# Overhead gantry robot cell for hanging parts

**Who and why**
- We build finishing lines. At each loading place two operators lift long parts to an overhead conveyor all shift, and it wears out their shoulders.
- We need a gantry cell with two three-axis robots, one per operator. Each takes the part by its hook and hangs it.

**Work**
- Parts weigh up to 10 kg and stand on a bench. The hook's bar is 1,050 mm above the part's foot.
- The hook is fixed: 6 to 8 mm wire, a cross bar 80 mm wide, and a crook 58 mm ahead of it.
- Robot cycle: 12 s at most, without the operator's own time.
- One stop of the line serves both operators. A hung part needs at least 650 mm of line.
- Three more parts (30 kg) wait between the operators.

**The line it joins**
- Roller chain with a trolley every 244 mm, axles 2,426 mm above the floor.
- Track of four 22 mm tubes at 44 x 57 mm centres, in two strands 400 mm apart. The return bend is ours; the drive is elsewhere.

**Safety**
- The stations are open at the front. A robot may move only when its operator's hands are known to be clear.
- The jaws press on a hand with 140 N at most.
- Loss of air or current drops neither part nor arm.

**Site**
- Floor 4.2 x 5.0 m, height 3.1 m. The mezzanine above can hold one M12 bolt.
- Concrete floor, dusty dry hall, 1,100 kg at most.
- 400 V three-phase, 2,700 W of motors, air at 6 bar.
- No welded unit wider than 2.4 m, so that it goes on a lorry.

**Business**
- Ten cells a year, middle price.
- The maker is a sheet-metal and welding shop. Its mill travels 1,232 mm over a 1,250 mm table. There is no money for casting or moulding tools.

---

**Heights, hangers and where the robots stand**

I start with the path of the hook. With the bench top at 752 mm, the hook's bar stands at about 1,800 mm. The hanger's lowest point comes out at 2,151 mm, so the jaws rise to 2,230, carry the crook into the hanger while they stay in front of it, and set the hook down at 2,165. That is a move of 430 mm up and about 380 mm across, with the head level throughout.

Every second trolley would give a part 488 mm of line, which is too little, so every third carries a hanger: 732 mm. The robots must be a whole number of hangers apart for one stop to serve both. Two hangers would leave 302 mm from a robot's middle to the leg beside it, too little for a person at work. Three gives 2,196 mm.

A portal with its legs outside the robots would be over 2.4 m wide and would stand in the operators' way. I put the two frames 740 mm apart between the stations and carry each robot outboard on two outriggers. The welded portal is then 1,692 mm wide. The conveyor girder bolts on at site. The legs are 150 x 120 x 3 tube and lean 14 degrees inward, so the front pair meets the top beams between the outriggers while the feet stay wide. A branch catches each beam end.

One robot with its beam and load is about 155 kg, hung 668 mm outside the frame: 1,520 N x 0.668 m = 1,020 N m. With the carriage at the aisle end, the outrigger there takes all of it and up to a tenth more, some 1,110 N m. Its 100 x 80 x 4 tube (35,100 mm³) sees 32 MPa. The top beam sees 1,110,000 / (2 x 147 x 117 x 3) = 11 MPa in torsion. A 10 mm doubler spreads the load on its 3 mm wall.

**An arm, not a ram**

A vertical ram would keep the head level by itself. It needs a second pair of open guides in a dusty hall, and it must rise past the beam. I choose a carriage under the beam, a 570 mm arm and a wrist. The price is a wrist that must turn with the shoulder to keep the head level; the gain is two sealed rotary joints.

*Shoulder.* With the arm level, the load gives 98 N x 0.93 m = 91 N m. An arm of about 26 kg and a head of about 8 kg bring it to some 228 N m. A 750 W motor through a 2:1 belt and a 100:1 cycloidal reducer gives 2.39 x 200 x 0.7 = 335 N m, and its brake holds 2.4 x 200 = 480 N m. The reducer's own bearing and a ball bearing on the far side carry the arm. Even the two 3 mm side walls alone, at the arm's shallowest 126 mm and with the 98 mm seal bore in one of them, would see 228,000 / 12,100 = 19 MPa.

*Wrist.* It needs 98 x 0.362 plus about 13 for the head, so 48 N m. A 200 W motor, a 1.5:1 belt and a 100:1 hollow strain wave reducer give 66. The hollow shaft lets the air tube and sensor leads through.

*Travel.* A 400 W motor, a 10:1 gearbox and a 20 mm radius pinion give 1.27 x 10 / 0.02 x 0.9 = 570 N against an estimated 260. At rest with the arm level, the worst rail block carries 800 N / 4 plus 301 N m / (2 x 0.16 m), about 1.1 kN; it is rated 17.8. At 600 mm/s the moving robot holds about 16 J, and the 650 N brake, once closed, stops that in 25 mm. The switch is 3 mm past the range and the shock absorber 35. The absorber takes 31 J, against 16 plus 1,200 N x 12 mm = 14. One joule to spare on an estimated mass doesn't show that it is enough: before release it needs a larger absorber or a lower current limit on the travel drive.

**Holding a hook without trusting the air**

A cylinder that shuts the jaws would let go of the hook when air fails. Here a spring shuts them and air only opens them. The part's weight lies in a 9 mm round seat in two fixed jaws, so the spring only keeps the hook in. Its rate is 13.2 N/mm: 317 N with the jaws open, 185 with them shut. Levers of 45 and 142 mm make that 100 and 59 N at the seat.

A light curtain would make the operator step back from the bench at every part. I choose a two-hand control: one button on the console, one under the bench, over 600 mm apart. In normal work the axes move and the jaws shut only while both are held; when air or current fails, or the emergency stop is pressed, the spring shuts the jaws in any case. A relay input waits for the site's fence or scanner. Acrylic panes keep people at the waiting tray away from the arms beside it.

**The bend in the line**

A plain half circle between the strands has a radius of 200 mm. The trolley's guide pins are 94 mm apart, so its middle would sit 5.6 mm inside the curve, past the half-width of a 10 mm roller. At 440 mm radius the shift is 2.5 mm. The loop therefore bulges out beyond the strands and necks in again. Two stays from the mezzanine's one M12 bolt hold its end. The bolt's load, with parts on the bend, has still to be worked out and put to the buyer.

**What ten a year means for the making**

Nearly everything is S235: sawn tube, and laser-cut, folded and welded sheet. The beams are 2 mm shells with ribs. Welding pulls them out of true, so the seats of both rails and the rack are milled afterwards in one set-up, from 12 mm to 9. The rail strips are 1,224 mm long, inside the mill's travel. The drive wall's bore and the arm's spigot seats are also cut after welding. The tool flange, spool and carriage plate are machined aluminium. Motors, reducers, guides, belts and the conveyor chain are bought.

Power and signal trunks plug in low on the front leg, rise inside it and reach a junction box in the beam. Single leads go on through a cable chain. Its links bend to a 50 mm radius in work, 7.7 diameters of the thickest lead.

On site the portal is set over bolts grouted into the floor, and its nuts are tightened at once: with loose nuts only its weight would keep it from tipping under the first robot. Then the girder and track are bolted on, and the chain is threaded. Each beam is shimmed to its outriggers, then the carriage, the shoulder with its arm and head, and the covers follow. Tray, panes and bench come next, and the nuts of the bench's floor bolts last. The wrist drive is built and tensioned on its own plate and slides in through the arm's nose. A hatch under the arm reaches its plugs.

**Check against the brief**

- Payload 10 kg: met by calculation on all three axes.
- Cycle 12 s: the planned moves add up to 9.3 s; to be tested.
- One stop for both, and 650 mm of line per part: met, 732 mm.
- Part height: met narrowly. With the head level the jaws reach down to 1,779 mm, so a part under about 1,030 mm can't be taken from this bench.
- Waiting parts: met for three parts up to 1,200 mm long and 200 mm wide, laid side by side; the tray is 1,220 mm long on its flat and 611 wide. Their 30 kg and the tray's own 40 or so put about 0.5 kN on each of its four M6 bolts, or 19 MPa on the 9 mm holes in the legs' 3 mm walls, against 235.
- Line interface: met in heights and spacings, missed at the joint to the next length of track. Its pins have to fit inside the line's tubes, and the buyer has yet to give their wall thickness.
- Hands clear: to be tested, as the safety relay sits in a control cabinet that isn't designed here, and must be before release. The buttons cover only the operator who holds them; anyone else depends on the site's fence or scanner. Neither robot may run until one is wired to the relay. The operator is also tied to the buttons while the robot works.
- 140 N on a hand: met by calculation. Without guards the jaws would press with 317 x 45 / 48 = 297 N at 48 mm from the pivot. The two-hand control keeps fingers out in normal work, but not when air or current fails, or the emergency stop is pressed, with the jaws open. With a tenth added for the spring's tolerance, fingers must stay at least 317 x 1.1 x 45 / 140 = 112 mm from the pivot, measured along the jaws as the 48 mm is. So two aluminium guards, screwed to the fixed jaws, start at 114 mm, where the force is 138 N. They rise 6 mm above the lower edge of the open moving jaw and leave it a slot of 34.5 - 2 x 11.5 = 11.5 mm, too narrow for a 12 mm test finger. The hook goes in ahead of them. From below a finger can still touch the moving jaw, but nothing stands opposite to press it against.
- Nothing drops: met for loss of air or current while the belts are whole (the brakes hold 480 N m against 228 at the shoulder, and 1.3 x 150 = 195 against 48 at the wrist), missed when one breaks. The brakes sit on the motors, so a broken belt frees the arm or the head. Each of the two reducers needs a spring brake beyond its belt, set off by a speed sensor there; its size and the drop before it grips have to be worked out. The belt cover and the arm's near side must bulge to make room, and the wrist's brake must be hollow for the air tube and leads.
- Space: met, 3.78 x 4.55 m and 2.77 m high, within 4.2 x 5.0 and 3.1; the control cabinet isn't counted and still needs a place.
- Mass: about 870 kg against 1,100, an estimate; to be weighed.
- Lorry: met, 1,692 mm.
- Supply: met, 2 x (400 + 750 + 200) = 2,700 W.
- Dust: wipers, lip seals and gaskets; to be tested.
- Price: not costed.

Two more weak spots. The 1,400 mm beam overhangs the mill's table and needs a fixture. And the hanging cycle uses only about 240 of the 900 mm of travel.

The model that follows lacks the brakes at the reducers and the joint to the next length of track. Its release waits until they and the control cabinet are designed and drawn, the travel absorber or its drive's current limit has been changed, the jaw guards have been tried with a hook and a test finger, and the shoulder's and the wrist's belt have each been cut under load.

design.py (build123d, millimetres) builds the pieces and their assembly, and ends with product, the parts list, where each made piece names the folder of its shop programs. Its other words: bodies: what moves as one, the first standing still; joins: how the copies of a body hold; cables: drawn only; order: each copy with the way it comes from, and how far; show: about six seconds of the product at work; stands: false if it is held, hung or bolted down; mounted: what a wall, door or bench holds; beside: lies by the product; yearly: how many are made in a year; spec: the ratings, loads, sizes and flows of such a product; tolerances: datums, sizes and fits that matter, by piece. Part 1 of 5:

FILE: design.py
"""Overhead gantry robot cell: a portal on four Y-shaped legs, a hanger conveyor, and two three-axis robots with grippers."""
import math
from collections import namedtuple

from build123d import *


Tube = namedtuple("Tube", "w h wall length start end", defaults=(0, 0))  # box section along z; start and end are mitres
Fold = namedtuple("Fold", "line t radius width")  # sheet that lies left of a line in XY, centred on z = 0
Servo = namedtuple("Servo", "flange spigot circle hole shaft reach key rotor stack case brake encoder")
Belt = namedtuple("Belt", "small large teeth width")
Lug = namedtuple("Lug", "hole ring t barrel neck end washer")  # crimp ring terminal, and the thickness of its spring washer
Plug = namedtuple("Plug", "thread d length pitch", defaults=(1,))  # keyed circular connector
PX, NX, PY, NY, PZ, NZ = (1, 0, 0), (-1, 0, 0), (0, 1, 0), (0, -1, 0), (0, 0, 1), (0, 0, -1)
SIDES = (-1, 1)
UP = (Align.CENTER, Align.CENTER, Align.MIN)
CLEAR = {3: 3.4, 4: 4.5, 5: 5.5, 6: 6.6, 8: 9, 10: 11, 12: 13.5, 16: 18}
EDGE = 0.5  # lead-in on turned corners
EDGE_BREAK, TUBE_BREAK = 0.3, 0.2  # on the cut edges of pieces that are too long to tumble, and are dressed by hand
PANEL_HOLE = 22.3  # IEC 60947-5-1


def sin(a):
    return math.sin(math.radians(a))


def cos(a):
    return math.cos(math.radians(a))


def tan(a):
    return math.tan(math.radians(a))


def polar(r, a, centre=(0, 0)):
    return centre[0] + r * cos(a), centre[1] + r * sin(a)


def heading(a, b):
    return math.degrees(math.atan2(b[1] - a[1], b[0] - a[0]))


def circle_of(d, count, start=0, centre=(0, 0)):
    return [polar(d / 2, start + k * 360 / count, centre) for k in range(count)]


def corners(dx, dy, centre=(0, 0)):
    return [(centre[0] + i * dx / 2, centre[1] + j * dy / 2) for i in SIDES for j in SIDES]


def row(count, pitch):
    return [(k - (count - 1) / 2) * pitch for k in range(count)]


def shifted(points, by):
    return [(x + by[0], y + by[1]) for x, y in points]


def touch(point, r):
    """Where a line from a point at the upper left touches the top of a circle about the origin."""
    return polar(r, heading((0, 0), point) - math.degrees(math.acos(r / math.hypot(*point))))


# ---------------------------------------------------------------- portal; origin on the floor under its middle
PORTAL_TOP, FRAME_Y, FOOT_X = 2705, 370, 1485
LEG_W, LEG_D, LEG_WALL = 150, 120, 3
LEAN, SPREAD, FORK_Z = 14, 33, 1890
FOOT_W, FOOT_T = 170, 12
FRAME_IN, FRAME_OUT = FRAME_Y - LEG_D / 2, FRAME_Y + LEG_D / 2
SOFFIT = PORTAL_TOP - LEG_W
ANCHORS = corners(90, 520)
CAP_T = 3


def leg_face(z):
    return FOOT_X + LEG_W / 2 / cos(LEAN) - (z - FOOT_T) * tan(LEAN)


def branch_face(z):
    return leg_face(FORK_Z) + (z - FORK_Z) * tan(SPREAD)


BRANCH_ROOT = polar(LEG_W / 2 / sin(LEAN + SPREAD), 90 + LEAN, (leg_face(FORK_Z), FORK_Z))
LEG = Tube(LEG_W, LEG_D, LEG_WALL, (SOFFIT - FOOT_T) / cos(LEAN), -LEAN, -LEAN)
BRANCH = Tube(LEG_W, LEG_D, LEG_WALL, (SOFFIT - BRANCH_ROOT[1]) / cos(SPREAD), LEAN + SPREAD - 90, SPREAD)
TOP_Z = PORTAL_TOP - LEG_W / 2
TOP_BEAM = Tube(LEG_W, LEG_D, LEG_WALL, 2 * (branch_face(TOP_Z) - CAP_T / cos(SPREAD)), SPREAD, -SPREAD)
HAND_SLOT_AT, HAND_SLOT_L, HAND_SLOT_W = 1410, 180, 40
CABLE_WAY = 50
INLET_AT, INLET_SCREWS = 300, corners(60, 60)
RIVET_D, RIVET_HEAD, RIVET_NECK, RIVET_L = 9, 1.5, 7.5, 14  # blind rivet nut M6
LARGE_LUG, SMALL_LUG = Lug(6.4, 12, 1, 5.6, 12, 18, 1.6), Lug(4.3, 8, 0.8, 3.3, 6, 11, 0.9)
LARGE_PLUG, SMALL_PLUG, SOCKET_L = Plug(23, 28, 60), Plug(12, 15, 42), 10
POWER_PLUG = Plug(1.25 * IN, 37, 60, IN / 18)  # MIL-DTL-5015, shell 20
TRAY_BOLTS_AT = (970, 1160)  # along the leg
PAD_T, SHIM_T = 15, 2  # of the bolted site joints; a shim is changed to take up what welding has pulled
SPINE_PAD_L, SPINE_BOLTS = 260, corners(220, 100)
SPINE_ROOT, SPINE_END = FRAME_OUT + 2 * PAD_T + SHIM_T, 1820
SPINE = Tube(180, 80, 3, SPINE_END - SPINE_ROOT)
SPINE_LINK = SPINE._replace(length=2 * FRAME_IN)
SPINE_Z = PORTAL_TOP - SPINE.h / 2
TRACK_BEAM = Tube(60, 60, 4, 2930)
TIE_Y, TIE_L, TIE_T = 1300, 460, 8
POST_FOOT = 2020
POST = Tube(100, 50, 3, PORTAL_TOP - SPINE.h - POST_FOOT)
PHOTOCELL_SCREWS = [(s * 32, 0) for s in SIDES]
HANGER_SENSOR_D, HANGER_SENSOR_Z = 12, 2345
SENSOR_BOX_Y, SENSOR_BOX_UP, SENSOR_BOX_SIZE, SENSOR_BOX_SCREWS = 1380, 10, (130, 32, 20), (-55, 55)
BUSH_HOLE, LEAD_IN_X = 25, 170

# ---------------------------------------------------------------- conveyor
TRACK_X, LOOP_Y, LOOP_R, NECK = 200, -2230, 440, 35
TRACK_END = TRACK_BEAM.length / 2  # the line goes on to the next cell
NECK_RUN = (LOOP_R * (2 * cos(NECK) - 1) - TRACK_X) / sin(NECK)
NECK_Y = LOOP_Y + 2 * LOOP_R * sin(NECK) + NECK_RUN * cos(NECK)
LOOP_ARC, NECK_ARC = math.radians(90 + NECK) * LOOP_R, math.radians(NECK) * LOOP_R
TRACK_MIDDLE = LOOP_ARC + NECK_RUN + NECK_ARC - NECK_Y  # along the track from the loop's tip to y = 0
TRACK_D, TRACK_WALL, GAUGE = 22, 2, 44
AXLE_Z, ROLLER_D, ROLLER_W, GUIDE_ROLLER_D = 2426, 32, 10, 20
TROLLEY_L, TOW_BAR_L, TROLLEY_PIN_D, TROLLEYS_A_HANGER = 94, 150, 8, 3  # the roller chain in the track
TROLLEYS_AHEAD, TROLLEYS_BEHIND = 10, 25  # of the one that stands at the near robot
TRACK_LEVELS = (-(ROLLER_D + TRACK_D) / 2, (ROLLER_D + TRACK_D) / 2 + 3)
YOKE_W, YOKE_T, YOKE_DROP = 104, 15, 44
YOKE_TOP = SOFFIT - TRACK_BEAM.h - AXLE_Z
YOKE_HOLES = (9, 16)  # for a screw in the lower wall of the track beam, and its way in through the upper
YOKE_YS, LOOP_YOKES = row(8, 400), (360, 680, 1000, 1330)
STAY_L, STAY_RISE, STAY_PIN_D, STAY_FORK, STAY_GAP, STAY_PLATE_T = 360, 36, 8, 20, 8.5, 8
EYE_D, EYE_BORE = 36, 20  # DIN 580 M8
HANGER_PITCH = TROLLEYS_A_HANGER * (TROLLEY_L + TOW_BAR_L)
HANGER_T, HANGER_NECK, HANGER_SCREWS = 6, (33, 10), [(s * 23, 0) for s in SIDES]
HANGER_SHOULDER, HANGER_WAIST = (55, -42), (30, -118)
TRIANGLE_D, TRIANGLE_R, TRIANGLE_RUN, TRIANGLE_GAP = 12, 18, 126, 14

# ---------------------------------------------------------------- guards, tray, table, consoles
GUARD_Y, GUARD_TUBE, PANE_T = 331, 30, 4
GUARD_HIGH, GUARD_LOW = 2585, 1205
GUARD_LINE = [(branch_face(GUARD_HIGH), GUARD_HIGH), (1628, GUARD_HIGH), (1958, 1310), (1732, GUARD_LOW), (leg_face(GUARD_LOW), GUARD_LOW)]
GUARD_WAYS = [heading(a, b) % -360 for a, b in zip(GUARD_LINE, GUARD_LINE[1:])]
GUARD_MITRES = [-SPREAD] + [(a - b) / 2 for a, b in zip(GUARD_WAYS, GUARD_WAYS[1:])] + [-LEAN]
GUARD_BARS = [Tube(GUARD_TUBE, GUARD_TUBE, 2, math.dist(*GUARD_LINE[k:k + 2]), GUARD_MITRES[k], -GUARD_MITRES[k + 1]) for k in range(4)]
LEDGE_W, LEDGE_T, BEAD_W, BEAD_T, PANE_GAP = 28, 3, 6, 3, 3
GUARD_BAR_SCREWS = [(), [GUARD_BARS[1].length / 2 + run for run in row(4, 400)], (), (70, 400)]  # along each bar
LEDGE_SCREWS = [(face(z) + 17, z) for face, zs in ((leg_face, (1500, 1840)), (branch_face, (2170, 2500))) for z in zs]
PANE_SCREWS = LEDGE_SCREWS + [polar(run, way, start) for runs, way, start in zip(GUARD_BAR_SCREWS, GUARD_WAYS, GUARD_LINE) for run in runs]
TAPE_W, TAPE_T = 9, 1.1
TRAY_END, TRAY_TOP, TRAY_T = 2150, 1180, 3
TRAY = Fold([(775, TRAY_TOP), (785, 1100), (930, 960), (930, 900), (TRAY_END, 900)], TRAY_T, 3, 2 * (FRAME_IN - RIVET_HEAD - TRAY_T))
TRAY_BOLTS = [polar(s, 90 + LEAN, (FOOT_X, FOOT_T)) for s in TRAY_BOLTS_AT]
SIDE_RAIL, SIDE_RAIL_Z = Tube(80, 40, 2, 890), 715
TABLE_X, TABLE_Z = 640, 650
TABLE = Tube(200, 90, 2, 2574)
TABLE_LOW, TABLE_HIGH, TABLE_FRONT = TABLE_Z - TABLE.h / 2, TABLE_Z + TABLE.h / 2, TABLE_X + TABLE.w / 2
BED_W, BED_H, BED_RAIL = 190, 45, 12
BED = Fold([(BED_W / 2, 0), (BED_W / 2, BED_H), (-BED_W / 2, BED_H), (-BED_W / 2, 0)], 2, 2, TABLE.length)
STAND_X, STAND_Y, STAND_SPAN, SPLAY = 605, 870, 570, 9
SHOE_L, SHOE_W, SHOE_T, SHOE_ANCHOR = 230, 60, 8, 160
STAND_LEG = Tube(30, 70, 3, (TABLE_LOW - SHOE_T) / cos(SPLAY), SPLAY, SPLAY)
STAND_TIE_Z = 35
STAND_TIE = Tube(30, 50, 2, STAND_SPAN - STAND_LEG.w / cos(SPLAY) + 2 * (STAND_TIE_Z - SHOE_T) * tan(SPLAY), SPLAY, -SPLAY)
GUSSET, GUSSET_T = 90, 5
DESK_Y, DESK_W, DESK_L, DESK_H, DESK_SLOPE, DESK_T = 1165, 240, 250, 82, 20, 2
DESK_NOSE = polar(DESK_L, -DESK_SLOPE)
DESK = Fold([(1, -DESK_H), (DESK_NOSE[0], DESK_NOSE[1] - DESK_H), DESK_NOSE], DESK_T, 2, DESK_W - 2 * DESK_T)
DESK_LEDGE = (210, 20, 6)
DESK_SCREWS = corners(190, DESK.width - DESK_LEDGE[1])
BUTTON_Y, STOP_BUTTON_X, BUTTON_XS = 30, -92, [25 + x for x in row(6, 31)]
DISPLAY_AT, DISPLAY_SIZE = (-5, -55), (100, 36, 14)
PANEL_UNITS = [*((x, BUTTON_Y) for x in (STOP_BUTTON_X, *BUTTON_XS)), DISPLAY_AT]
# With the console's frontmost button, 600 away, a button under the table makes a two-hand control (ISO 13851)
HAND_BUTTON_AT, HAND_BUTTON_SIZE, HAND_BUTTON_SCREWS = (690, 560), (60, 60, 50), [(0, s * 38) for s in SIDES]
STOOL_X, STOOL_Y, SEAT_Z = 1245, 885, 680

# ---------------------------------------------------------------- robot; origin on the shoulder axis as drawn
ROBOT_X, ROBOT_Y, ROBOT_Z = 1390, 3 * HANGER_PITCH / 2, 2433  # three hangers apart: one stop of the line serves both robots
TRAVEL, ARM_ANGLE, SHOULDER_RANGE, WRIST_RANGE = (-900, 0), 40, (-40, 50), (-52, 128)
BEAM_L, BEAM_X, BEAM_W, KEEL_W = 1400, -360, 470, 220
BEAM_TOP, BEAM_STEP, BEAM_LOW, BEAM_T = 277, 167, 112, 2
BEAM_MID = (BEAM_TOP + BEAM_STEP) / 2
SHELL = Fold([(BEAM_W / 2, BEAM_STEP), (BEAM_W / 2, BEAM_TOP), (-BEAM_W / 2, BEAM_TOP), (-BEAM_W / 2, BEAM_STEP)], BEAM_T, 2, BEAM_L - 2 * CAP_T)
STEP = SHELL._replace(line=[(KEEL_W / 2 - 13, BEAM_LOW), (KEEL_W / 2, BEAM_LOW), (KEEL_W / 2, BEAM_STEP), (BEAM_W / 2 - BEAM_T, BEAM_STEP)])
PAD_XS, PAD_L, PAD_H = (-195, -795), 190, 100
PAD_BOLTS, PAD_DOWELS = corners(150, 60), [(s * 75, 0) for s in SIDES]
DOUBLER_L, DOUBLER_T = 160, 10
OUTRIGGER = Tube(100, 80, 4, ROBOT_Y - BEAM_W / 2 - 2 * PAD_T - SHIM_T - DOUBLER_T - FRAME_OUT)
RIB_XS = [x + s * 80 for x in PAD_XS for s in SIDES] + [20]
# Hatches (x, length) over the switches, the air unit, the turn of the trunks and the junction box, under one lid
HATCHES, HATCH_W = [(PAD_XS[1], 120), (BEAM_X, 120), (PAD_XS[0], 120), (175, 250)], 260
BEAM_LID_X, BEAM_LID_L, BEAM_LID_W, BEAM_LID_T = -275, 1200, 300, 1.5
BEAM_LID_SCREWS = [(x, s * (BEAM_LID_W + HATCH_W) / 4) for x in row(4, 380) for s in SIDES]
JUNCTION_AT, JUNCTION_SIZE, JUNCTION_SCREWS, JUNCTION_GLAND = (230, 52), (100, 90, 95), (-58, 58), 12
TRUNK_SOCKETS, SWITCH_SOCKETS = ([(s * 23, z) for s in SIDES] for z in (68, 25))
JUNCTION_PLUGS = {"Power plug": (POWER_PLUG, TRUNK_SOCKETS[:1]), "Trunk plug": (LARGE_PLUG, TRUNK_SOCKETS[1:]), "Switch plug": (SMALL_PLUG, SWITCH_SOCKETS)}
AIR_UNIT_Z, AIR_UNIT_SCREWS = 235, (-30, 30)
# Guides and rack
SEAT, STRIP_W, STRIP_STOCK, STRIP_T, DATUM_W, DECK_T = 139, 30, 12, 9, 5, 6
DECK_Z = SEAT + STRIP_T
RAIL_L, RAIL_X, RAIL_Y, RAIL_HOLES = 1240, -285, 72, row(21, 60)
RAIL_W, RAIL_H, RAIL_WAIST, RAIL_FOOT, GUIDE_H = 20, 17.5, 14.6, 9, 30  # size 20 profile rail, ISO 12090-1
BLOCK_L, BLOCK_W, BLOCK_HOLES = 77.5, 44, corners(36, 32)
MODULE, PINION_TEETH, RACK_TEETH, RACK_SIZE = 2, 20, 163, 24
PINION_R, TOOTH_PITCH, PINION_X = MODULE * PINION_TEETH / 2, math.pi * MODULE, 264
RACK_L, RACK_X, RACK_SCREW_Y, RACK_HOLES = RACK_TEETH * TOOTH_PITCH, PINION_X - 71.5 * TOOTH_PITCH, 34, row(8, 125)
SEAT_RUN_OUT = 8  # a rail's strip ends so far short of the rail, and leaves the cutter room before the beam's end plate
RAIL_STRIP, RACK_STRIP = (RAIL_L - 2 * SEAT_RUN_OUT, 5, RAIL_HOLES, RAIL_W / 2), (round(RACK_L), 6, RACK_HOLES, PINION_R - MODULE + RACK_SIZE - RACK_SCREW_Y)
RAIL_SCREWS, RACK_SCREWS = [(RAIL_X + x, s * RAIL_Y) for s in SIDES for x in RAIL_HOLES], [(RACK_X + x, RACK_SCREW_Y) for x in RACK_HOLES]
# Past each end of the range lie a switch, the way to brake in from full speed, and a shock absorber.
SWITCH_PAST, BUFFER_PAST = 3, 35
BUFFER_D, BUFFER_L, BUFFER_STROKE, BUFFER_OUT, BUFFER_Y, BUFFER_Z, TAB_W, TAB_T = 14, 80, 12, 24, -36.5, 124, 24, 15
# Carriage
PLATE_L, PLATE_W, PLATE_T, PLATE_X = 270, 196, 20, 166
PLATE_TOP = SEAT - GUIDE_H
PLATE_LOW, PLATE_SINK = PLATE_TOP - PLATE_T, 5.5
BLOCKS = corners(160, 2 * RAIL_Y, (PLATE_X, 0))
DATUM_PINS = [(x, y - BLOCK_W / 2 - 3) for x, y in BLOCKS if y > 0]  # the blocks of the leading rail lie against them
BLOCK_SCREWS = [(x + u, y + v) for x, y in BLOCKS for u, v in BLOCK_HOLES]
STRIKER_L, STRIKER_W, STRIKER_H, STRIKER_HOLES, STRIKER_SINK = 60, 20, 25, (-18, 18), 8.5
STRIKER_SCREWS = [(PLATE_X + x, BUFFER_Y) for x in STRIKER_HOLES]
SWITCH_XS, BUFFER_XS = ([PLATE_X + s * (STRIKER_L / 2 + past) + end for s, end in zip(SIDES, TRAVEL)] for past in (SWITCH_PAST, BUFFER_PAST))
GEARBOX_D, GEARBOX_L, GEARBOX_PILOT, GEARBOX_CIRCLE, GEARBOX_SINK = 60, 71, 40, 52, 12
GEARBOX_Z, GEARBOX_SHAFT, GEARBOX_REACH = PLATE_LOW + GEARBOX_SINK, 14, 35
ROOF_BOLTS, ROOF_DOWELS = corners(134, 2 * RAIL_Y, (199, 0)), [(199, s * RAIL_Y) for s in SIDES]
# Motors and belts
TRAVEL_SERVO = Servo(60, 50, 70, 5.5, 14, 30, 5, 32, 42, 66, 28, 20)
SHOULDER_SERVO = Servo(80, 70, 90, 6.6, 19, 35, 6, 42, 50, 82, 36, 22)
WRIST_SERVO = Servo(60, 50, 70, 5.5, 14, 30, 5, 32, 26, 54, 36, 20)
BELT_PITCH, BELT_LAND, BELT_BACK, BELT_TOOTH = 5, 0.57, 1.17, 2.1  # HTD 5M
SHOULDER_BELT, WRIST_BELT = Belt(30, 60, 120, 15), Belt(24, 36, 100, 9)
PULLEY_HUB, PULLEY_NECK, PULLEY_WEB, TAKE_UP, NUT_BAR_T = 8, 5, 16, 5, 5


def pitch_radius(teeth):
    return teeth * BELT_PITCH / (2 * math.pi)


def centres(belt):
    free = BELT_PITCH * (belt.teeth - (belt.small + belt.large) / 2)
    return (free + math.sqrt(free ** 2 - 8 * pitch_radius(belt.large - belt.small) ** 2)) / 4


SHOULDER_MOTOR_X, WRIST_MOTOR_X = centres(SHOULDER_BELT), centres(WRIST_BELT)
# Shoulder housing
HOUSE_W, HOUSE_LOW, HOUSE_FRONT, COVER_T = 268, -88, -119, 2
ROOF_FROM, ROOF_TO, ROOF_T = -14, 318, 6
ROOF_LOW, FLOOR = PLATE_LOW - ROOF_T, HOUSE_LOW + COVER_T
CHIN, BROW, LIP_TOP = (344, HOUSE_LOW), (422, 15), 48
BELLY = Fold([(103, HOUSE_LOW), CHIN, BROW, (BROW[0], LIP_TOP)], COVER_T, 2, HOUSE_W)
LID = Fold([(ROOF_TO, 84), (387, BROW[1]), (BROW[0] - COVER_T, BROW[1]), (BROW[0] - COVER_T, LIP_TOP)], 3, 3, HOUSE_W)
LID_SCREW_Z, LID_SCREW_YS, BELLY_SCREW_YS = 38, (-105, 0, 105), (-60, 60)
LAMP_AT, LAMP_YS, LAMP_D = 62, (-62, 62), 70
SILENCER_AT, SILENCER_Y = 48, -85
COVER_LINE = [(HOUSE_FRONT, HOUSE_LOW), CHIN, BROW, (392, BROW[1]), (ROOF_TO, PLATE_LOW), (ROOF_FROM, PLATE_LOW), (HOUSE_FRONT, -30)]
COVER_SCREWS, BELT_COVER_SCREW = [(66, 68), (207, 68), (305, 68), (-85, -55)], (305, -65)
PANEL_SEAM, SEAM_GAP = [(215, BROW[1]), (215, -29), (BELLY.line[0][0], -29), BELLY.line[0]], 1
CHAIN_PANEL_SCREWS = [(232, -16), (312, -16)]
RECESS = [(-50, 10), (-4, 10), (46, 72), (2, 72)]
# Inside the housing
SKIRT = Fold([polar(12, heading(*COVER_LINE[-2:]), COVER_LINE[-2]), COVER_LINE[-1], COVER_LINE[0], (BELLY.line[0][0] - 1, HOUSE_LOW)], COVER_T, 2, 21)
WALL_Y, WALL_T = 96, 8
WALL_OUT = WALL_Y + WALL_T
STANDOFF_L = HOUSE_W / 2 - WALL_OUT
WALL_BACK = [(340, FLOOR), (340, 55), (312, ROOF_LOW), (-20, ROOF_LOW)]
BAR_T, BAR_H, BAR_SCREWS, BARS = 15, 80, (-28, 28), [(112.5, FLOOR + 40), (327.5, -15)]
CYCLO_D, CYCLO_BODY, CYCLO_PILOT, CYCLO_OUTPUT, CYCLO_L, CYCLO_FLANGE = 159, 126, 110, 104, 58, 14
CYCLO_BOLTS, CYCLO_OUTPUT_BOLTS = circle_of(144, 8, 22.5), circle_of(84, 8)
STUB_D, STUB_BORE, BEARING_D, BEARING_W, BEARING_AT = 40, 30, 62, 12, 11  # bearing 6908
CARTRIDGE_D, CARTRIDGE_SCREWS = 76, circle_of(88, 4, 45)
STOP_R, STOP_ANGLE, STOP_PIN_D, STOP_PIN_OUT, STOP_PAST = 97, 217, 25, 15, 1
STOP_PIN, STOP_BLOCK, STOP_BLOCK_T, STOP_PAD_T = polar(STOP_R, STOP_ANGLE), 25, 12, 6
# A pin through the wall into the peg sets the shoulder's zero with the arm plumb; one through the head's cheek into the seal holder sets the wrist's.
MASTER_D, SHOULDER_MASTER, WRIST_MASTER = 6, polar(STOP_R, STOP_ANGLE + 90), 225
BOARD_AT, BOARD_L, BOARD_W, BOARD_T, BOARD_HOLES, BOARD_LIFT = (175, 22), 96, 64, 1.6, corners(86, 54), 8
WALL_EARTH = (315, -72)
BOARD_INLET_X, BOARD_LOAD_YS, BOARD_SENSOR_YS = 15, (13, -4, -14), (-10, 10)
VALVE_AT, VALVE_SIZE, VALVE_SCREWS, VALVE_PORTS = (281, 40), (56, 27, 18), [(s * 9, 4) for s in SIDES], row(3, 18)
PUSH_IN_D, PUSH_IN_L = 12, 14  # G1/8 push-in fitting
# Cable chain
LINK_PITCH, LINK_H, LINK_W, LINK_BEND, LINKS, CHAIN_SAG = 50, 24, 50, 62, 19, 4  # the links bend one way only; the sag is taken at the moving end's pivot
CHAIN_Y, CHAIN_FIXED, CHAIN_MOVING = -172, (87, 146), (195, -50)
LINK_FOOT, LINK_PLAY = 10, 0.3
TROUGH = Fold([(-32, 46), (-32, 0), (-CHAIN_Y - HOUSE_W / 2 - COVER_T, 0)], 3, 3, 186)
TROUGH_X = BELLY.line[0][0] + TROUGH.width / 2
CHAIN_SCREW_XS = (CHAIN_FIXED[0] + LINK_PITCH / 2, CHAIN_MOVING[0] + LINK_PITCH / 2)
CHAIN_SCREW_YS, DROP_X = (-10, 10), JUNCTION_AT[0]
LANES, LAYER, ENTRY_AT, ENTRY_SIZE = row(5, 7.2), 4, (266, CHAIN_MOVING[1]), (44, 26)  # of the cables in the chain, and their way into the housing

# ---------------------------------------------------------------- arm; origin on the shoulder axis, the wrist toward -x
ARM_L, ARM_W, ARM_T, NOSE_R, ROOT_R, TAPER, KNEE_X = 570, 160, 3, 63, 79, 4, -125
ARM_IN = ARM_W / 2 - ARM_T
NOSE = polar(NOSE_R, 90 + TAPER, (-ARM_L, 0))
KNEE = (KNEE_X, NOSE[1] + (KNEE_X - NOSE[0]) * tan(TAPER))
DRUM_D, DRUM_BORE, DRUM_FLOOR, DRUM_PORT_Y = 146, 120, 12, -25
DRUM_SEAT, STUB_SCREWS = WALL_Y - CYCLO_L, circle_of(133, 6)
ARM_SKIN = Fold([touch(KNEE, DRUM_D / 2 + ARM_T), KNEE, NOSE], ARM_T, 3, 2 * ARM_IN)
NOSE_T, NOSE_LAP, NOSE_SCREW_AT, NOSE_SCREW_YS = 1.5, 26, 15, (-60, 60)
DOME_AT, DOME_R, DOME_H, DOME_T, DOME_BRIM, DOME_BEND, HATCH_D = 225, 76, 102, 1.5, 83, 2.5, 130
GASKET_T, GASKET_FITTED = 3, 2
RIM_D, RIM_T, RIM_SCREWS = 188, 12, circle_of(177, 4, 45)
VENT_AT = (-ARM_L - 35, 28)
# Wrist drive; origin on the wrist axis
WRIST_SEAT, CARRIER_T, CARRIER_W, CARRIER_WEB, CARRIER_STEP, CARRIER_END = -12, 32, 116, 6, 136, 212
WAVE_D, WAVE_BODY, WAVE_OUTPUT, WAVE_BORE, WAVE_SHAFT, WAVE_INPUT = 115, 90, 76, 29, 35, 42
WAVE_FLANGE, WAVE_DEPTH, WAVE_FACE, WAVE_TAIL = 9, 27.5, 21, 33.5
WAVE_BOLTS, WAVE_OUTPUT_BOLTS, WAVE_INPUT_BOLTS = circle_of(102, 12, 15), circle_of(57, 12), circle_of(35.5, 6)
KEY_HOLE, KEY_HOLES = 10, circle_of(WRIST_SERVO.circle, 4, 45, (WRIST_MOTOR_X - ARM_L, 0))  # a key reaches the motor's screws through the arm's far side
CARRIER_EARTH, CLIP_XS, CLIP_Z = (125, 0), (110, 240), 45
PILLAR_D, PILLAR_L, PILLARS, SPIGOT_D, SPIGOT_L = 22, ARM_IN - WRIST_SEAT, corners(58, 88, (92, 0)), 14, 2.5
SPOOL_D, SPOOL_BORE, SPOOL_FLOOR, SPOOL_SCREWS = 90, 66, 6, circle_of(77, 6)
SPOOL_Y, TOOL_Y, TOOL_T = WRIST_SEAT + WAVE_FACE, 95, 14
SPOOL_L = TOOL_Y - TOOL_T - SPOOL_Y
TOOL_RECESS, TOOL_BORE, TOOL_SCREWS, TOOL_PIN = 31.5, 23, circle_of(50, 4, 45), (25, 0)  # ISO 9409-1-50-4-M6
LINER_D = 27
SEAL_D, SEAL_W, HOLDER_T, HOLDER_CIRCLE, HOLDER_PILOT = 105, 10, 12, 115, 98
HOLDER_SCREWS, WRIST_STOP_SEAT = circle_of(HOLDER_CIRCLE, 8, 22.5), 5.98  # an undersize dowel reamer

# ---------------------------------------------------------------- head; origin on the wrist axis
HEAD_T, HEAD_TOP, HEAD_LOW = 12, -90, -188
HEAD_HEEL, HEAD_KEEL, HEAD_TOE, HEAD_NOSE = (8, HEAD_TOP), (-82, HEAD_LOW), (-207, HEAD_LOW), (-248, -134)
NOTCH_FROM, NOTCH_TO, NOTCH_LOW = -176, -98, -148
EAR_R, EAR_CUT, EAR_ENDS = 63, 53, (ARM_ANGLE + WRIST_RANGE[0] - 4, ARM_ANGLE + WRIST_RANGE[1] + 4)
CROWN_FROM, CROWN_TO, CROWN_T, CROWN_SCREW_XS = -95, 42, 8, (-80, -25)
PAN = Fold([polar(4, heading(HEAD_HEEL, HEAD_KEEL), HEAD_HEEL), HEAD_KEEL, (-200, HEAD_LOW)], 2, 3, 2 * (TOOL_Y + HEAD_T))
PAN_SCREWS, PART_SENSOR_AT = [(0, 55), (1, 45)], 42
PART_SENSOR_D, PART_SENSOR_H = 50, 40
PART_LENS_D, PART_LENS_DEPTH = 14, 2  # on the side toward the jaws
# Gripper: air only opens it, and the spring shuts it with 100 N at most at the seat, under the 140 N that a hand may take
BULKHEAD_X, BULKHEAD_T, BULKHEAD_H, BULKHEAD_SCREW_ZS = -145, 15, 96, (-159, -177)
RAM_Z, RAM_SIZE, RAM_L, RAM_BORE, RAM_ROD, RAM_PITCH, RAM_OUT, STROKE = -124, 65.5, 55, 50, 16, 46.5, 8, 10  # ISO 21287
PORT_XS = (BULKHEAD_X + 8, BULKHEAD_X + RAM_L - 8)
CHEEK_PORT = (sum(PORT_XS) / 2, RAM_Z)
JAW_ROOT, JAW_LOW = BULKHEAD_X - BULKHEAD_T, HEAD_LOW + 2
PIVOT, PIVOT_D, BUSH_D, BUSH_L, PUSH_PIN, PUSH_PIN_D = (-220, -169), 10, 16, 34, (-215, RAM_Z), 8
FIXED_JAW_T, MOVING_JAW_T, JAW_TIP, JAW_FACE, JAW_OPENING, GRIP_X = 12, 10, -385, -84, 30, -362
# The work's own hook is of 6 to 8 wire, with a cross bar 80 long for the seat, and a crook 58 ahead of it for the hanger
HOOK_SEAT, HOOK_REACH, JAW_LIP, JAW_BACK_STOP = 9, 58, (-15, 10), (25, 17)
# Nearer to the pivot than the guards' front, the spring could press on a finger with over 140 N
JAW_GUARD_T, JAW_GUARD_FRONT, JAW_GUARD_SCREWS = 11.5, PIVOT[0] - 114, [(x, JAW_FACE - 9) for x in (-300, -190)]
SPRING_D, SPRING_WIRE, SPRING_COILS, SPRING_FREE, SPRING_FITTED = 32, 3.5, 5, 58, 34
CLEVIS_X = BULKHEAD_X - RAM_OUT
CLEVIS_COLLAR, CLEVIS_PIN = CLEVIS_X - JAW_ROOT + SPRING_FITTED, CLEVIS_X - PUSH_PIN[0]
CLEVIS_L, CLEVIS_SLOT, CLEVIS_ROOT, CLEVIS_LOCK = CLEVIS_PIN + 10, MOVING_JAW_T + 1, CLEVIS_COLLAR + 5, 10.5

# ---------------------------------------------------------------- turned pieces: (outside, inside), each a start along z and steps of (diameter, up to z)
DRUM = ([-ARM_W / 2, (DRUM_D, ARM_W / 2)], [-ARM_W / 2, (DRUM_BORE, DRUM_SEAT - DRUM_FLOOR), (56, DRUM_SEAT), (CYCLO_OUTPUT + 0.04, DRUM_SEAT + 3), (134, ARM_W / 2)])
STUB = ([-4, (DRUM_BORE - 0.05, 0), (DRUM_D, 8), (46, BEARING_AT), (STUB_D, 34)], [-4, (STUB_BORE, 34)])
STUB_RELIEF = (37.6, 22.5, 25)
CARTRIDGE = ([-13, (CARTRIDGE_D - 0.04, 0), (100, 5)], [-13, (BEARING_D, 1), (59, 5)])  # the outer ring floats
PILLAR = ([-SPIGOT_L, (SPIGOT_D - 0.1, 0), (PILLAR_D, PILLAR_L), (SPIGOT_D - 0.1, PILLAR_L + SPIGOT_L)], None)
SPOOL = ([-3, (SPOOL_D, SPOOL_L)], [-3, (WAVE_OUTPUT + 0.04, 0), (LINER_D, SPOOL_FLOOR), (SPOOL_BORE, SPOOL_L)])
TOOL_FLANGE = ([-TOOL_T - 3, (SPOOL_BORE - 0.04, -TOOL_T), (SPOOL_D, 0)], [-TOOL_T - 3, (TOOL_BORE, -6), (TOOL_RECESS, 0)])
LINER = ([-75, (LINER_D - 1, 0), (LINER_D + 0.06, SPOOL_FLOOR), (34, SPOOL_FLOOR + 3)], [-75, (22, SPOOL_FLOOR + 3)])
SEAL_HOLDER = ([-SPIGOT_L, (HOLDER_PILOT - 0.1, 0), (2 * NOSE_R, HOLDER_T)], [-SPIGOT_L, (SPOOL_D + 3, HOLDER_T - SEAL_W), (SEAL_D, HOLDER_T)])
CENTRING_RING = ([-5, (TOOL_RECESS - 0.03, 0), (TOOL_RECESS + 0.06, HEAD_T)], [-5, (TOOL_BORE, HEAD_T)])
RIM = ([0, (RIM_D, RIM_T)], [0, (2 * DOME_BRIM + 1, GASKET_FITTED + DOME_T), (2 * DOME_R + 6, 7), (2 * DOME_R + 1, RIM_T)])
JAW_BUSH = ([-BUSH_L / 2, (BUSH_D + 0.04, BUSH_L / 2)], [-BUSH_L / 2, (PIVOT_D + 0.06, BUSH_L / 2)])
CLEVIS = ([-14, (10, 0), (22, CLEVIS_COLLAR), (SPRING_D, CLEVIS_L)], None)
CLEVIS_RELIEF = (7.8, -2.5, 0)


# ================================================================ places and features
def at(x=0, y=0, z=0, to=PZ, along=None):
    """A place whose z axis points to `to`. With NY a sketch is a side view (X, Z), with PX an end view (Y, Z)."""
    return Location(Plane((x, y, z), x_dir=along or (PY if abs(to[0]) > 1e-9 else PX), z_dir=to))


def across(points, y, to):
    """Places at points of a side view."""
    return [at(x, y, z, to) for x, z in points]


def level(points, z, to=PZ):
    """Places at points of a plan."""
    return [at(x, y, z, to) for x, y in points]


def strut(start, angle, y=0):
    """A tube that leaves a point of the side view at an angle from +X."""
    return at(start[0], y, start[1], (cos(angle), 0, sin(angle)), (sin(angle), 0, -cos(angle)))


def on_fold(fold, flange, run, z=0):
    """A place on a flange of a folded sheet, so far along its line; its z axis points away from the sheet."""
    way = heading(*fold.line[flange:flange + 2])
    return at(*polar(run, way, fold.line[flange]), z, (sin(way), -cos(way), 0), (cos(way), sin(way), 0))


def on_track(s):
    """A place on the conveyor at axle height, s from the loop's tip; x runs along the track."""
    run, hand = abs(s), math.copysign(1, s)
    if run <= LOOP_ARC:
        way = math.degrees(run / LOOP_R)
        x, y = polar(LOOP_R, way - 90, (0, LOOP_Y))
    elif run <= LOOP_ARC + NECK_RUN:
        way = 90 + NECK
        x, y = polar(run - LOOP_ARC, way, polar(LOOP_R, NECK, (0, LOOP_Y)))
    elif run <= LOOP_ARC + NECK_RUN + NECK_ARC:
        way = 90 + NECK - math.degrees((run - LOOP_ARC - NECK_RUN) / LOOP_R)
        x, y = polar(LOOP_R, way + 90, (TRACK_X + LOOP_R, NECK_Y))
    else:
        way, x, y = 90, TRACK_X, run - TRACK_MIDDLE
    return Pos(hand * x, y, AXLE_Z) * Rot(0, 0, hand * way)


def drill(d, places, depth):
    """Holes that go in against the z axis of each place."""
    with Locations(*places):
        Cylinder(d / 2, depth, align=(Align.CENTER, Align.CENTER, Align.MAX), mode=Mode.SUBTRACT)


def pierce(d, points):
    """Round holes in a sketch."""
    with Locations(*points):
        Circle(d / 2, mode=Mode.SUBTRACT)


def disc(d, z0, z1, mode=Mode.ADD):
    with Locations((0, 0, z0)):
        Cylinder(d / 2, z1 - z0, align=UP, mode=mode)


def brick(x, y, z, mode=Mode.ADD):
    """A box between the given pairs of x, y and z."""
    with Locations(tuple(sum(pair) / 2 for pair in (x, y, z))):
        Box(*(abs(b - a) for a, b in (x, y, z)), mode=mode)


def outline(points, mode=Mode.ADD):
    turning = sum(a[0] * b[1] - b[0] * a[1] for a, b in zip(points, [*points[1:], points[0]]))
    Polygon(*(points if turning > 0 else points[::-1]), align=None, mode=mode)


def mirrored(points):
    return [*points, *((-x, y) for x, y in points[::-1])]


def hexagon(flats, z):
    with BuildSketch(Plane.XY.offset(z)) as section:
        RegularPolygon(flats / 2, 6, major_radius=False)
    return section.sketch


def break_edges(faces):
    """A chamfer round the outline and the cut-outs of each face."""
    chamfer([edge for face in faces for wire in face.wires() if len(wire.edges()) > 1 for edge in wire.edges()], EDGE_BREAK)


def break_rims(faces, fold):
    """A chamfer along the first and the last edge of a folded sheet, on both of its sides."""
    rims = faces.filter_by(lambda face: math.isclose(face.area, fold.t * fold.width, abs_tol=0.01))
    chamfer([edge for rim in rims for edge in rim.edges().filter_by(Axis.Z)], EDGE_BREAK)


def saw_tube(tube):
    """A length of box section with its two mitres, deburred inside and out."""
    with BuildSketch(Plane.XY.offset(-tube.w)) as section:
        RectangleRounded(tube.w, tube.h, 2 * tube.wall)
        RectangleRounded(tube.w - 2 * tube.wall, tube.h - 2 * tube.wall, tube.wall, mode=Mode.SUBTRACT)
    extrude(section.sketch, tube.length + 2 * tube.w)
    split(bisect_by=Plane((0, 0, 0), z_dir=(-sin(tube.start), 0, cos(tube.start))), keep=Keep.TOP)
    sawn = split(bisect_by=Plane((0, 0, tube.length), z_dir=(-sin(tube.end), 0, cos(tube.end))), keep=Keep.BOTTOM)
    fillet([edge for face in sawn.faces() if face.inner_wires() for edge in face.edges()], TUBE_BREAK)


def fold_turns(fold):
    """The heading of each flange, and the turn at each point of the line."""
    ways = [heading(a, b) for a, b in zip(fold.line, fold.line[1:])]
    return ways, [0, *((b - a + 180) % 360 - 180 for a, b in zip(ways, ways[1:])), 0]


def fold_section(fold):
    ways, turns = fold_turns(fold)
    back = [polar(fold.t / cos(turn / 2), way + 90 + turn / 2, p) for p, way, turn in zip(fold.line, [ways[0], *ways], turns)]
    with BuildSketch() as section:
        outline([*fold.line, *back[::-1]])
        for p, q, turn in list(zip(fold.line, back, turns))[1:-1]:
            for corner, outer in ((p, turn > 0), (q, turn < 0)):
                fillet(section.vertices().sort_by_distance((*corner, 0))[0], fold.radius + fold.t * outer)
    return section.sketch


def lathe_line(steps, inside=False):
    """(radius, z) along one side of a turned piece, with a lead-in on each standing corner."""
    out, z0, line = -1 if inside else 1, steps[0], []
    sizes = [-out * math.inf, *(d for d, _ in steps[1:]), -out * math.inf]
    for before, (d, z1), after in zip(sizes, steps[1:], sizes[2:]):
        r = d / 2
        line += [(r - out * EDGE, z0), (r, z0 + EDGE)] if out * (d - before) > 3 * EDGE else [(r, z0)]
        line += [(r, z1 - EDGE), (r - out * EDGE, z1)] if out * (d - after) > 3 * EDGE else [(r, z1)]
        z0 = z1
    return line


def lathe_section(shape, relief=None):
    outside, inside = shape
    bore = lathe_line(inside, True) if inside else [(0, outside[0]), (0, outside[-1][1])]
    with BuildSketch(Plane.XZ) as section:
        outline([*lathe_line(outside), *bore[::-1]])
        if relief:
            d, z0, z1 = relief
            outline([(d / 2, z0), (d / 2 + 2, z0), (d / 2 + 2, z1), (d / 2, z1)], Mode.SUBTRACT)
    return section.sketch


def make_tube(tube):
    with BuildPart() as piece:
        saw_tube(tube)
    return piece.part


def make_folded(fold, dressed=False):
    with BuildPart() as piece:
        extrude(fold_section(fold), fold.width / 2, both=True)
        if dressed:
            break_rims(piece.faces(), fold)
    return piece.part


def make_turned(shape):
    with BuildPart() as piece:
        revolve(lathe_section(shape), Axis.Z)
    return piece.part


def make_cap(tube):
    with BuildPart() as cap:
        with BuildSketch():
            RectangleRounded(tube.w / cos(tube.end) - 2 * CAP_T * abs(tan(tube.end)), tube.h, 2 * tube.wall)
        extrude(amount=CAP_T)
    return cap.part


# ================================================================ portal
INLET = at(-LEG_W / 2, 0, INLET_AT, NX)
EARTH_POINT = INLET * Pos(0, 75)
LEG_TOP_X = FOOT_X - LEG.length * sin(LEAN)


def make_foot_plate():
    with BuildPart() as plate:
        with BuildSketch():
            RectangleRounded(FOOT_W, 2 * FRAME_OUT + 16, 6)
            pierce(CLEAR[16], ANCHORS)
        extrude(amount=FOOT_T)
        break_edges(plate.faces().filter_by(Axis.Z))
    return plate.part


def make_front_leg(tray_side):
    with BuildPart() as leg:
        saw_tube(LEG)
        with BuildSketch(Plane(at(LEG_W / 2, 0, HAND_SLOT_AT, PX))):
            SlotOverall(HAND_SLOT_L, HAND_SLOT_W, rotation=90)
        extrude(amount=-LEG_WALL, mode=Mode.SUBTRACT)
        fillet(leg.edges(Select.LAST).filter_by(Axis.X, reverse=True), TUBE_BREAK)
        drill(CABLE_WAY, [INLET], LEG_WALL)
        drill(3, [INLET * Pos(x, y) for x, y in INLET_SCREWS], LEG_WALL)
        drill(RIVET_D, [EARTH_POINT, *across([(0, s) for s in TRAY_BOLTS_AT], tray_side * LEG_D / 2, (0, tray_side, 0))], LEG_WALL)
    return leg.part


def top_beam_ways(robot_side):
    """The beam's x axis points down; cables come up from the leg and leave into an outrigger"""
    middle = TOP_BEAM.length / 2
    return [at(LEG_W / 2, 0, middle + LEG_TOP_X, PX), at(TOP_Z - ROBOT_Z - BEAM_MID, robot_side * LEG_D / 2, middle + ROBOT_X + PAD_XS[0], (0, robot_side, 0))]


def lead_in(robot_side):
    """Where the lead from the spine goes into the top beam"""
    return at(TOP_Z - SPINE_Z - SENSOR_BOX_UP, robot_side * LEG_D / 2, TOP_BEAM.length / 2 - robot_side * LEAD_IN_X, (0, robot_side, 0))


def draw_holes(robot_side):
    """Over each turn of the cables, a plugged hole lets them be drawn in"""
    return [at(-LEG_W / 2, 0, way.position.Z, NX) for way in (*top_beam_ways(robot_side), lead_in(robot_side))]


def make_top_beam(robot_side):
    with BuildPart() as beam:
        saw_tube(TOP_BEAM)
        drill(CABLE_WAY, top_beam_ways(robot_side) + draw_holes(robot_side), LEG_WALL)
        drill(BUSH_HOLE, [lead_in(robot_side)], LEG_WALL)
    return beam.part


SPINE_DRAW_HOLE = at(0, SPINE.h / 2, ROBOT_Y - SPINE_ROOT, PY)
SENSOR_BOX = at(SPINE.w / 2, SENSOR_BOX_UP, SENSOR_BOX_Y - SPINE_ROOT, PX, NZ)
HANGER_SENSOR = at(POST.w / 2, 0, HANGER_SENSOR_Z - POST_FOOT, PX)


def make_spine():
    with BuildPart() as spine:
        saw_tube(SPINE)
        drill(CABLE_WAY, [SPINE_DRAW_HOLE], SPINE.wall)
        drill(BUSH_HOLE, [at(0, -SPINE.h / 2, ROBOT_Y - SPINE_ROOT, NY), SENSOR_BOX], SPINE.wall)  # leads from the post
        drill(4, [SENSOR_BOX * Pos(x, 0) for x in SENSOR_BOX_SCREWS], SPINE.wall)
    return spine.part


def make_spine_pad(t, bolt_hole):
    """The tapped pad on a top beam, the flange on a spine, or the shim between them."""
    with BuildPart() as pad:
        with BuildSketch():
            RectangleRounded(SPINE_PAD_L, LEG_W, 6)
            pierce(bolt_hole, SPINE_BOLTS)
        extrude(amount=t)
    return pad.part


def make_post():
    with BuildPart() as post:
        saw_tube(POST)
        drill(HANGER_SENSOR_D, [HANGER_SENSOR], POST.wall)
    return post.part


def make_track_beam():
    with BuildPart() as beam:
        saw_tube(TRACK_BEAM)
        for s, d in zip(SIDES, YOKE_HOLES):
            drill(d, across([(0, TRACK_END + y) for y in YOKE_YS], s * TRACK_BEAM.h / 2, (0, s, 0)), TRACK_BEAM.wall)
        chamfer([wire.edge() for wire in beam.faces().sort_by(Axis.Y)[-1].inner_wires()], EDGE_BREAK)
    return beam.part


def make_cross_tie():
    with BuildPart() as tie:
        with BuildSketch():
            Rectangle(TIE_L, LEG_W - SPINE.h, align=(Align.CENTER, Align.MIN))
        extrude(amount=TIE_T)
        break_edges(tie.faces().filter_by(Axis.Z))
    return tie.part


def make_post_cap():
    with BuildPart() as cap:
        with BuildSketch():
            RectangleRounded(POST.w, POST.h, 2 * POST.wall)
            pierce(3, PHOTOCELL_SCREWS)
            pierce(16, [(0, 0)])
        extrude(amount=CAP_T)
    return cap.part


def make_doubler():
    """It leads an outrigger's moment to the corners of the top beam."""
    with BuildPart() as doubler:
        with BuildSketch():
            RectangleRounded(DOUBLER_L, LEG_W - 4 * LEG_WALL, 10)
            pierce(CABLE_WAY, [(0, ROBOT_Z + BEAM_MID - TOP_Z)])
        extrude(amount=DOUBLER_T)
    return doubler.part


def make_pad(t, bolt_hole, dowel_hole=10):
    """The tapped pad on a beam, the flange on an outrigger, or the shim between them. A flange is tacked on while dowelled to its levelled beam."""
    with BuildPart() as pad:
        with BuildSketch():
            RectangleRounded(PAD_L, PAD_H, 6)
            pierce(bolt_hole, PAD_BOLTS)
            pierce(dowel_hole, PAD_DOWELS)
            pierce(CABLE_WAY, [(0, 0)])
        extrude(amount=t)
    return pad.part


# ================================================================ conveyor
def make_track_rail(offset):
    """Half of one rail, from the loop's tip to the open end, so far outside the track's middle."""
    with BuildPart() as rail:
        with BuildLine() as path:
            loop = CenterArc((0, 0), LOOP_R + offset, -90, 90 + NECK)
            run = PolarLine(loop @ 1, NECK_RUN, 90 + NECK)
            neck = JernArc(run @ 1, run % 1, LOOP_R - offset, -NECK)
            PolarLine(neck @ 1, TRACK_END - NECK_Y, 90)
        with BuildSketch(Plane(loop @ 0, z_dir=PX)):
            Circle(TRACK_D / 2)
            Circle(TRACK_D / 2 - TRACK_WALL, mode=Mode.SUBTRACT)
        sweep(path=path.wire())
    return rail.part

def make_yoke():
    with BuildPart() as yoke:
        with BuildSketch():
            outline(mirrored([(YOKE_W / 2 - 8, -YOKE_DROP), (YOKE_W / 2, 8 - YOKE_DROP), (YOKE_W / 2, YOKE_TOP - 22), (TRACK_BEAM.w / 2, YOKE_TOP)]))
            with Locations((0, TRACK_LEVELS[1] + TRACK_D / 2)):
                RectangleRounded(GAUGE + TRACK_D, 3 * YOKE_DROP, TRACK_D / 2, align=(Align.CENTER, Align.MAX), mode=Mode.SUBTRACT)
        extrude(amount=YOKE_T)
        drill(8, [at(0, YOKE_TOP, YOKE_T / 2, PY)], YOKE_TOP)
    return yoke.part


EYE_X, STAY_Y, EYE_SEAT = (on_track(LOOP_YOKES[0]) * Pos(0, 0, YOKE_TOP)).position
STAY_FOOT = polar((EYE_BORE - STAY_PIN_D) / 2, 180 - STAY_RISE, (EYE_X, EYE_SEAT + EYE_D / 2))
STAY_HEAD = polar(STAY_L + (CLEAR[STAY_PIN_D] - STAY_PIN_D) / 2, 180 - STAY_RISE, STAY_FOOT)


def make_stay_plate():
    """It hangs on an M12 bolt of the floor above, and takes both stays of the loop."""
    with BuildPart() as plate:
        with BuildSketch() as blank:
            outline(mirrored([(STAY_HEAD[0] + 15, -14), (STAY_HEAD[0] + 15, 10), (14, 46)]))
            fillet(blank.vertices(), 10)
            pierce(CLEAR[STAY_PIN_D], [(s * STAY_HEAD[0], 0) for s in SIDES])
            pierce(CLEAR[12], [(0, 28)])
        extrude(amount=STAY_PLATE_T)
    return plate.part


def make_hanger_plate():
    with BuildPart() as plate:
        with BuildSketch() as blank:
            outline(mirrored([HANGER_WAIST, HANGER_SHOULDER, (HANGER_NECK[0], HANGER_SHOULDER[1]), HANGER_NECK]))
            fillet(blank.vertices(), 4)
            pierce(CLEAR[6], HANGER_SCREWS)
        extrude(amount=HANGER_T)
    return plate.part


def make_hanger_triangle():
    with BuildPart() as triangle:
        with BuildLine() as path:
            side = Line((TRIANGLE_GAP / 2, 0), (TRIANGLE_RUN / 2, 0))
            for run in (TRIANGLE_RUN, TRIANGLE_RUN, (TRIANGLE_RUN - TRIANGLE_GAP) / 2):
                corner = JernArc(side @ 1, side % 1, TRIANGLE_R, -120)
                side = Line(corner @ 1, corner @ 1 + (corner % 1) * run)
        with BuildSketch(Plane.YZ.offset(TRIANGLE_GAP / 2)):
            Circle(TRIANGLE_D / 2)
        sweep(path=path.wire())
    return triangle.part


# ================================================================ guards, tray, table, consoles
def make_guard_bar(k):
    with BuildPart() as bar:
        saw_tube(GUARD_BARS[k])
        drill(4, across([(0, run) for run in GUARD_BAR_SCREWS[k]], GUARD_TUBE / 2, PY), GUARD_BARS[k].wall)
    return bar.part


def fork_line(out, low, high):
    """Up the aisle side of a leg and its branch, so far out from them."""
    return [(leg_face(low) + out, low), (leg_face(FORK_Z) + out, FORK_Z), (branch_face(high) + out, high)]


def guard_field(beyond, gap):
    """What a guard frames: it reaches so far beyond the middle of the bars, and keeps a gap to the leg."""
    with BuildSketch() as field:
        outline([(0, GUARD_HIGH), *GUARD_LINE[1:4], (0, GUARD_LOW)])
        offset(amount=beyond, kind=Kind.INTERSECTION)
        outline([(-FOOT_X, 0), *fork_line(gap, 0, PORTAL_TOP), (-FOOT_X, PORTAL_TOP)], Mode.SUBTRACT)
    return field.sketch


def make_guard_ledge():
    with BuildPart() as ledge:
        with BuildSketch():
            ends = (GUARD_LOW + GUARD_TUBE / 2 + 1, SOFFIT - 1)
            outline(fork_line(0, *ends) + fork_line(LEDGE_W, *ends)[::-1])
            pierce(4, LEDGE_SCREWS)
        extrude(amount=LEDGE_T)
        break_edges(ledge.faces().filter_by(Axis.Z))
    return ledge.part


def make_guard_pane():
    field = guard_field(GUARD_TUBE / 2 - 1, PANE_GAP)
    with BuildPart() as pane:
        with BuildSketch() as blank:
            add(field)
            fillet(blank.vertices(), 5)
            pierce(6, PANE_SCREWS)  # room for it to swell with heat
        extrude(amount=PANE_T)
    return pane.part


def make_guard_bead():
    field = guard_field(-GUARD_TUBE / 2, LEDGE_W)
    with BuildPart() as bead:
        with BuildSketch():
            add(field)
            offset(amount=-BEAD_W, kind=Kind.INTERSECTION, mode=Mode.SUBTRACT)
        extrude(amount=BEAD_T)
    return bead.part


def make_tray_side():
    with BuildPart() as side:
        with BuildSketch() as blank:
            outline([*TRAY.line, (TRAY_END, TRAY_TOP)])
            fillet(blank.vertices().sort_by_distance((TRAY_END, TRAY_TOP, 0))[0], 20)
            pierce(7.5, TRAY_BOLTS)
        extrude(amount=TRAY_T)
        break_edges(side.faces().filter_by(Axis.Z))
    return side.part


def make_round_bar(d, length):
    with BuildPart() as bar:
        with BuildSketch():
            Circle(d / 2)
        extrude(amount=length)
    return bar.part


def make_table_beam():
    x, y = HAND_BUTTON_AT
    with BuildPart() as beam:
        saw_tube(TABLE)
        drill(4, across([(x - TABLE_X + u, TABLE.length / 2 + s * y + v) for s in SIDES for u, v in HAND_BUTTON_SCREWS], -TABLE.h / 2, NY), TABLE.wall)
    return beam.part


def make_bed_cap():
    with BuildPart() as cap:
        with BuildSketch() as blank:
            Rectangle(BED_W, BED_H, align=(Align.CENTER, Align.MIN))
            fillet(blank.vertices().group_by(Axis.Y)[-1], BED.radius + BED.t)
        extrude(amount=CAP_T)
    return cap.part


def make_stand_shoe():
    with BuildPart() as shoe:
        with BuildSketch():
            with Locations((SHOE_L / 2 - 45, 0)):
                RectangleRounded(SHOE_L, SHOE_W, 10)
            pierce(CLEAR[16], [(SHOE_ANCHOR, 0)])
        extrude(amount=SHOE_T)
    return shoe.part


def make_stand_gusset():
    with BuildPart() as gusset:
        with BuildSketch():
            outline([(0, 0), (GUSSET, 0), (GUSSET, -15), (15, -GUSSET), (0, -GUSSET)])
        extrude(amount=GUSSET_T)
    return gusset.part


def make_stand_pane():
    with BuildPart() as pane:
        with BuildSketch():
            outline(mirrored([(STAND_SPAN / 2 + 6 + z * tan(SPLAY), z) for z in (STAND_TIE_Z, TABLE_LOW - 15)]))
        extrude(amount=PANE_T)
    return pane.part


DESK_TOP = Rot(0, DESK_SLOPE, 0) * Pos(DESK_L / 2, 0, 0)
DESK_SOCKET, DESK_BUSH = on_fold(DESK, 0, 60, 50), on_fold(DESK, 0, 22)


def make_console_side():
    with BuildPart() as side:
        with BuildSketch():
            outline([(0, 0), (0, -DESK_H), *DESK.line[1:]])
        extrude(amount=DESK_T)
    return side.part


def make_console_tub():
    with BuildPart() as tub:
        extrude(fold_section(DESK), DESK.width / 2, both=True)
        drill(PANEL_HOLE, [DESK_SOCKET], DESK_T)
        drill(BUSH_HOLE, [DESK_BUSH], DESK_T)
    return tub.part


def make_console_ledge():
    length, w, t = DESK_LEDGE
    with BuildPart() as ledge:
        with BuildSketch():
            Rectangle(length, w)
            pierce(4, [(x, 0) for x, _ in DESK_SCREWS[::2]])
        extrude(amount=t)
    return ledge.part


def make_console_panel():
    with BuildPart() as panel:
        with BuildSketch():
            RectangleRounded(DESK_L - 6, DESK_W, 2)
            pierce(PANEL_HOLE, PANEL_UNITS)
            pierce(CLEAR[4], DESK_SCREWS)
        extrude(amount=DESK_T)
    return panel.part


# ================================================================ beam
def make_beam_shell(portal_side):
    with BuildPart() as shell:
        extrude(fold_section(SHELL), SHELL.width / 2, both=True)
        break_rims(shell.faces(), SHELL)
        drill(CABLE_WAY, [at(portal_side * BEAM_W / 2, BEAM_MID, PAD_XS[0] - BEAM_X, (portal_side, 0, 0))], BEAM_T)
        drill(CLEAR[4], [at(-BEAM_W / 2, AIR_UNIT_Z, x, NX) for x in AIR_UNIT_SCREWS], BEAM_T)
        drill(16, [at(-BEAM_W / 2, AIR_UNIT_Z, 0, NX)], BEAM_T)
        drill(4, across([(y, BEAM_LID_X - BEAM_X + x) for x, y in BEAM_LID_SCREWS], BEAM_TOP, PY), BEAM_T)
        with BuildSketch(Plane(at(0, BEAM_TOP, 0, NY))):
            for x, length in HATCHES:
                with Locations((0, x - BEAM_X)):
                    RectangleRounded(HATCH_W, length, 25)
        extrude(amount=BEAM_T, mode=Mode.SUBTRACT)
        chamfer(shell.edges(Select.LAST).filter_by(Axis.Y, reverse=True), EDGE_BREAK)
    return shell.part


def make_beam_lid():
    with BuildPart() as lid:
        with BuildSketch():
            RectangleRounded(BEAM_LID_L, BEAM_LID_W, 10)
            pierce(5, BEAM_LID_SCREWS)
        extrude(amount=BEAM_LID_T)
        break_edges(lid.faces().filter_by(Axis.Z))
    return lid.part


def make_chain_step():
    with BuildPart() as step:
        extrude(fold_section(STEP), STEP.width / 2, both=True)
        break_rims(step.faces(), STEP)
        drill(CABLE_WAY, [at(-CHAIN_Y, BEAM_STEP, BEAM_X - DROP_X, NY)], BEAM_T)
    return step.part


def make_beam_end():
    with BuildPart() as end:
        with BuildSketch() as blank:
            outline(mirrored([(KEEL_W / 2, BEAM_LOW), (KEEL_W / 2, BEAM_STEP), (BEAM_W / 2, BEAM_STEP), (BEAM_W / 2, BEAM_TOP)]))
            fillet(blank.vertices(), 3)
        extrude(amount=CAP_T)
        break_edges(end.faces().filter_by(Axis.Z))
    return end.part


def make_beam_rib():
    half, keel, low, high = BEAM_W / 2 - BEAM_T, KEEL_W / 2 - BEAM_T - 4, BEAM_STEP + BEAM_T, BEAM_TOP - BEAM_T
    with BuildPart() as rib:
        with BuildSketch():
            outline(mirrored([(keel, DECK_Z + DECK_T), (keel, low), (half, low), (half, high - 6), (half - 6, high)]))
            pierce(CABLE_WAY, [(y, BEAM_MID) for y in (CHAIN_Y, 0, -CHAIN_Y)])
        extrude(amount=CAP_T)
    return rib.part


def make_beam_deck():
    with BuildPart() as deck:
        with BuildSketch():
            Rectangle(SHELL.width, KEEL_W - 2 * BEAM_T)
            with Locations((-BEAM_X, 0)):
                pierce(12, [(x, BUFFER_Y) for x in SWITCH_XS])
                pierce(4, shifted([(x, 0) for x in JUNCTION_SCREWS], JUNCTION_AT))
                pierce(9, RAIL_SCREWS + RACK_SCREWS)  # run-out for the taps
        extrude(amount=DECK_T)
    return deck.part
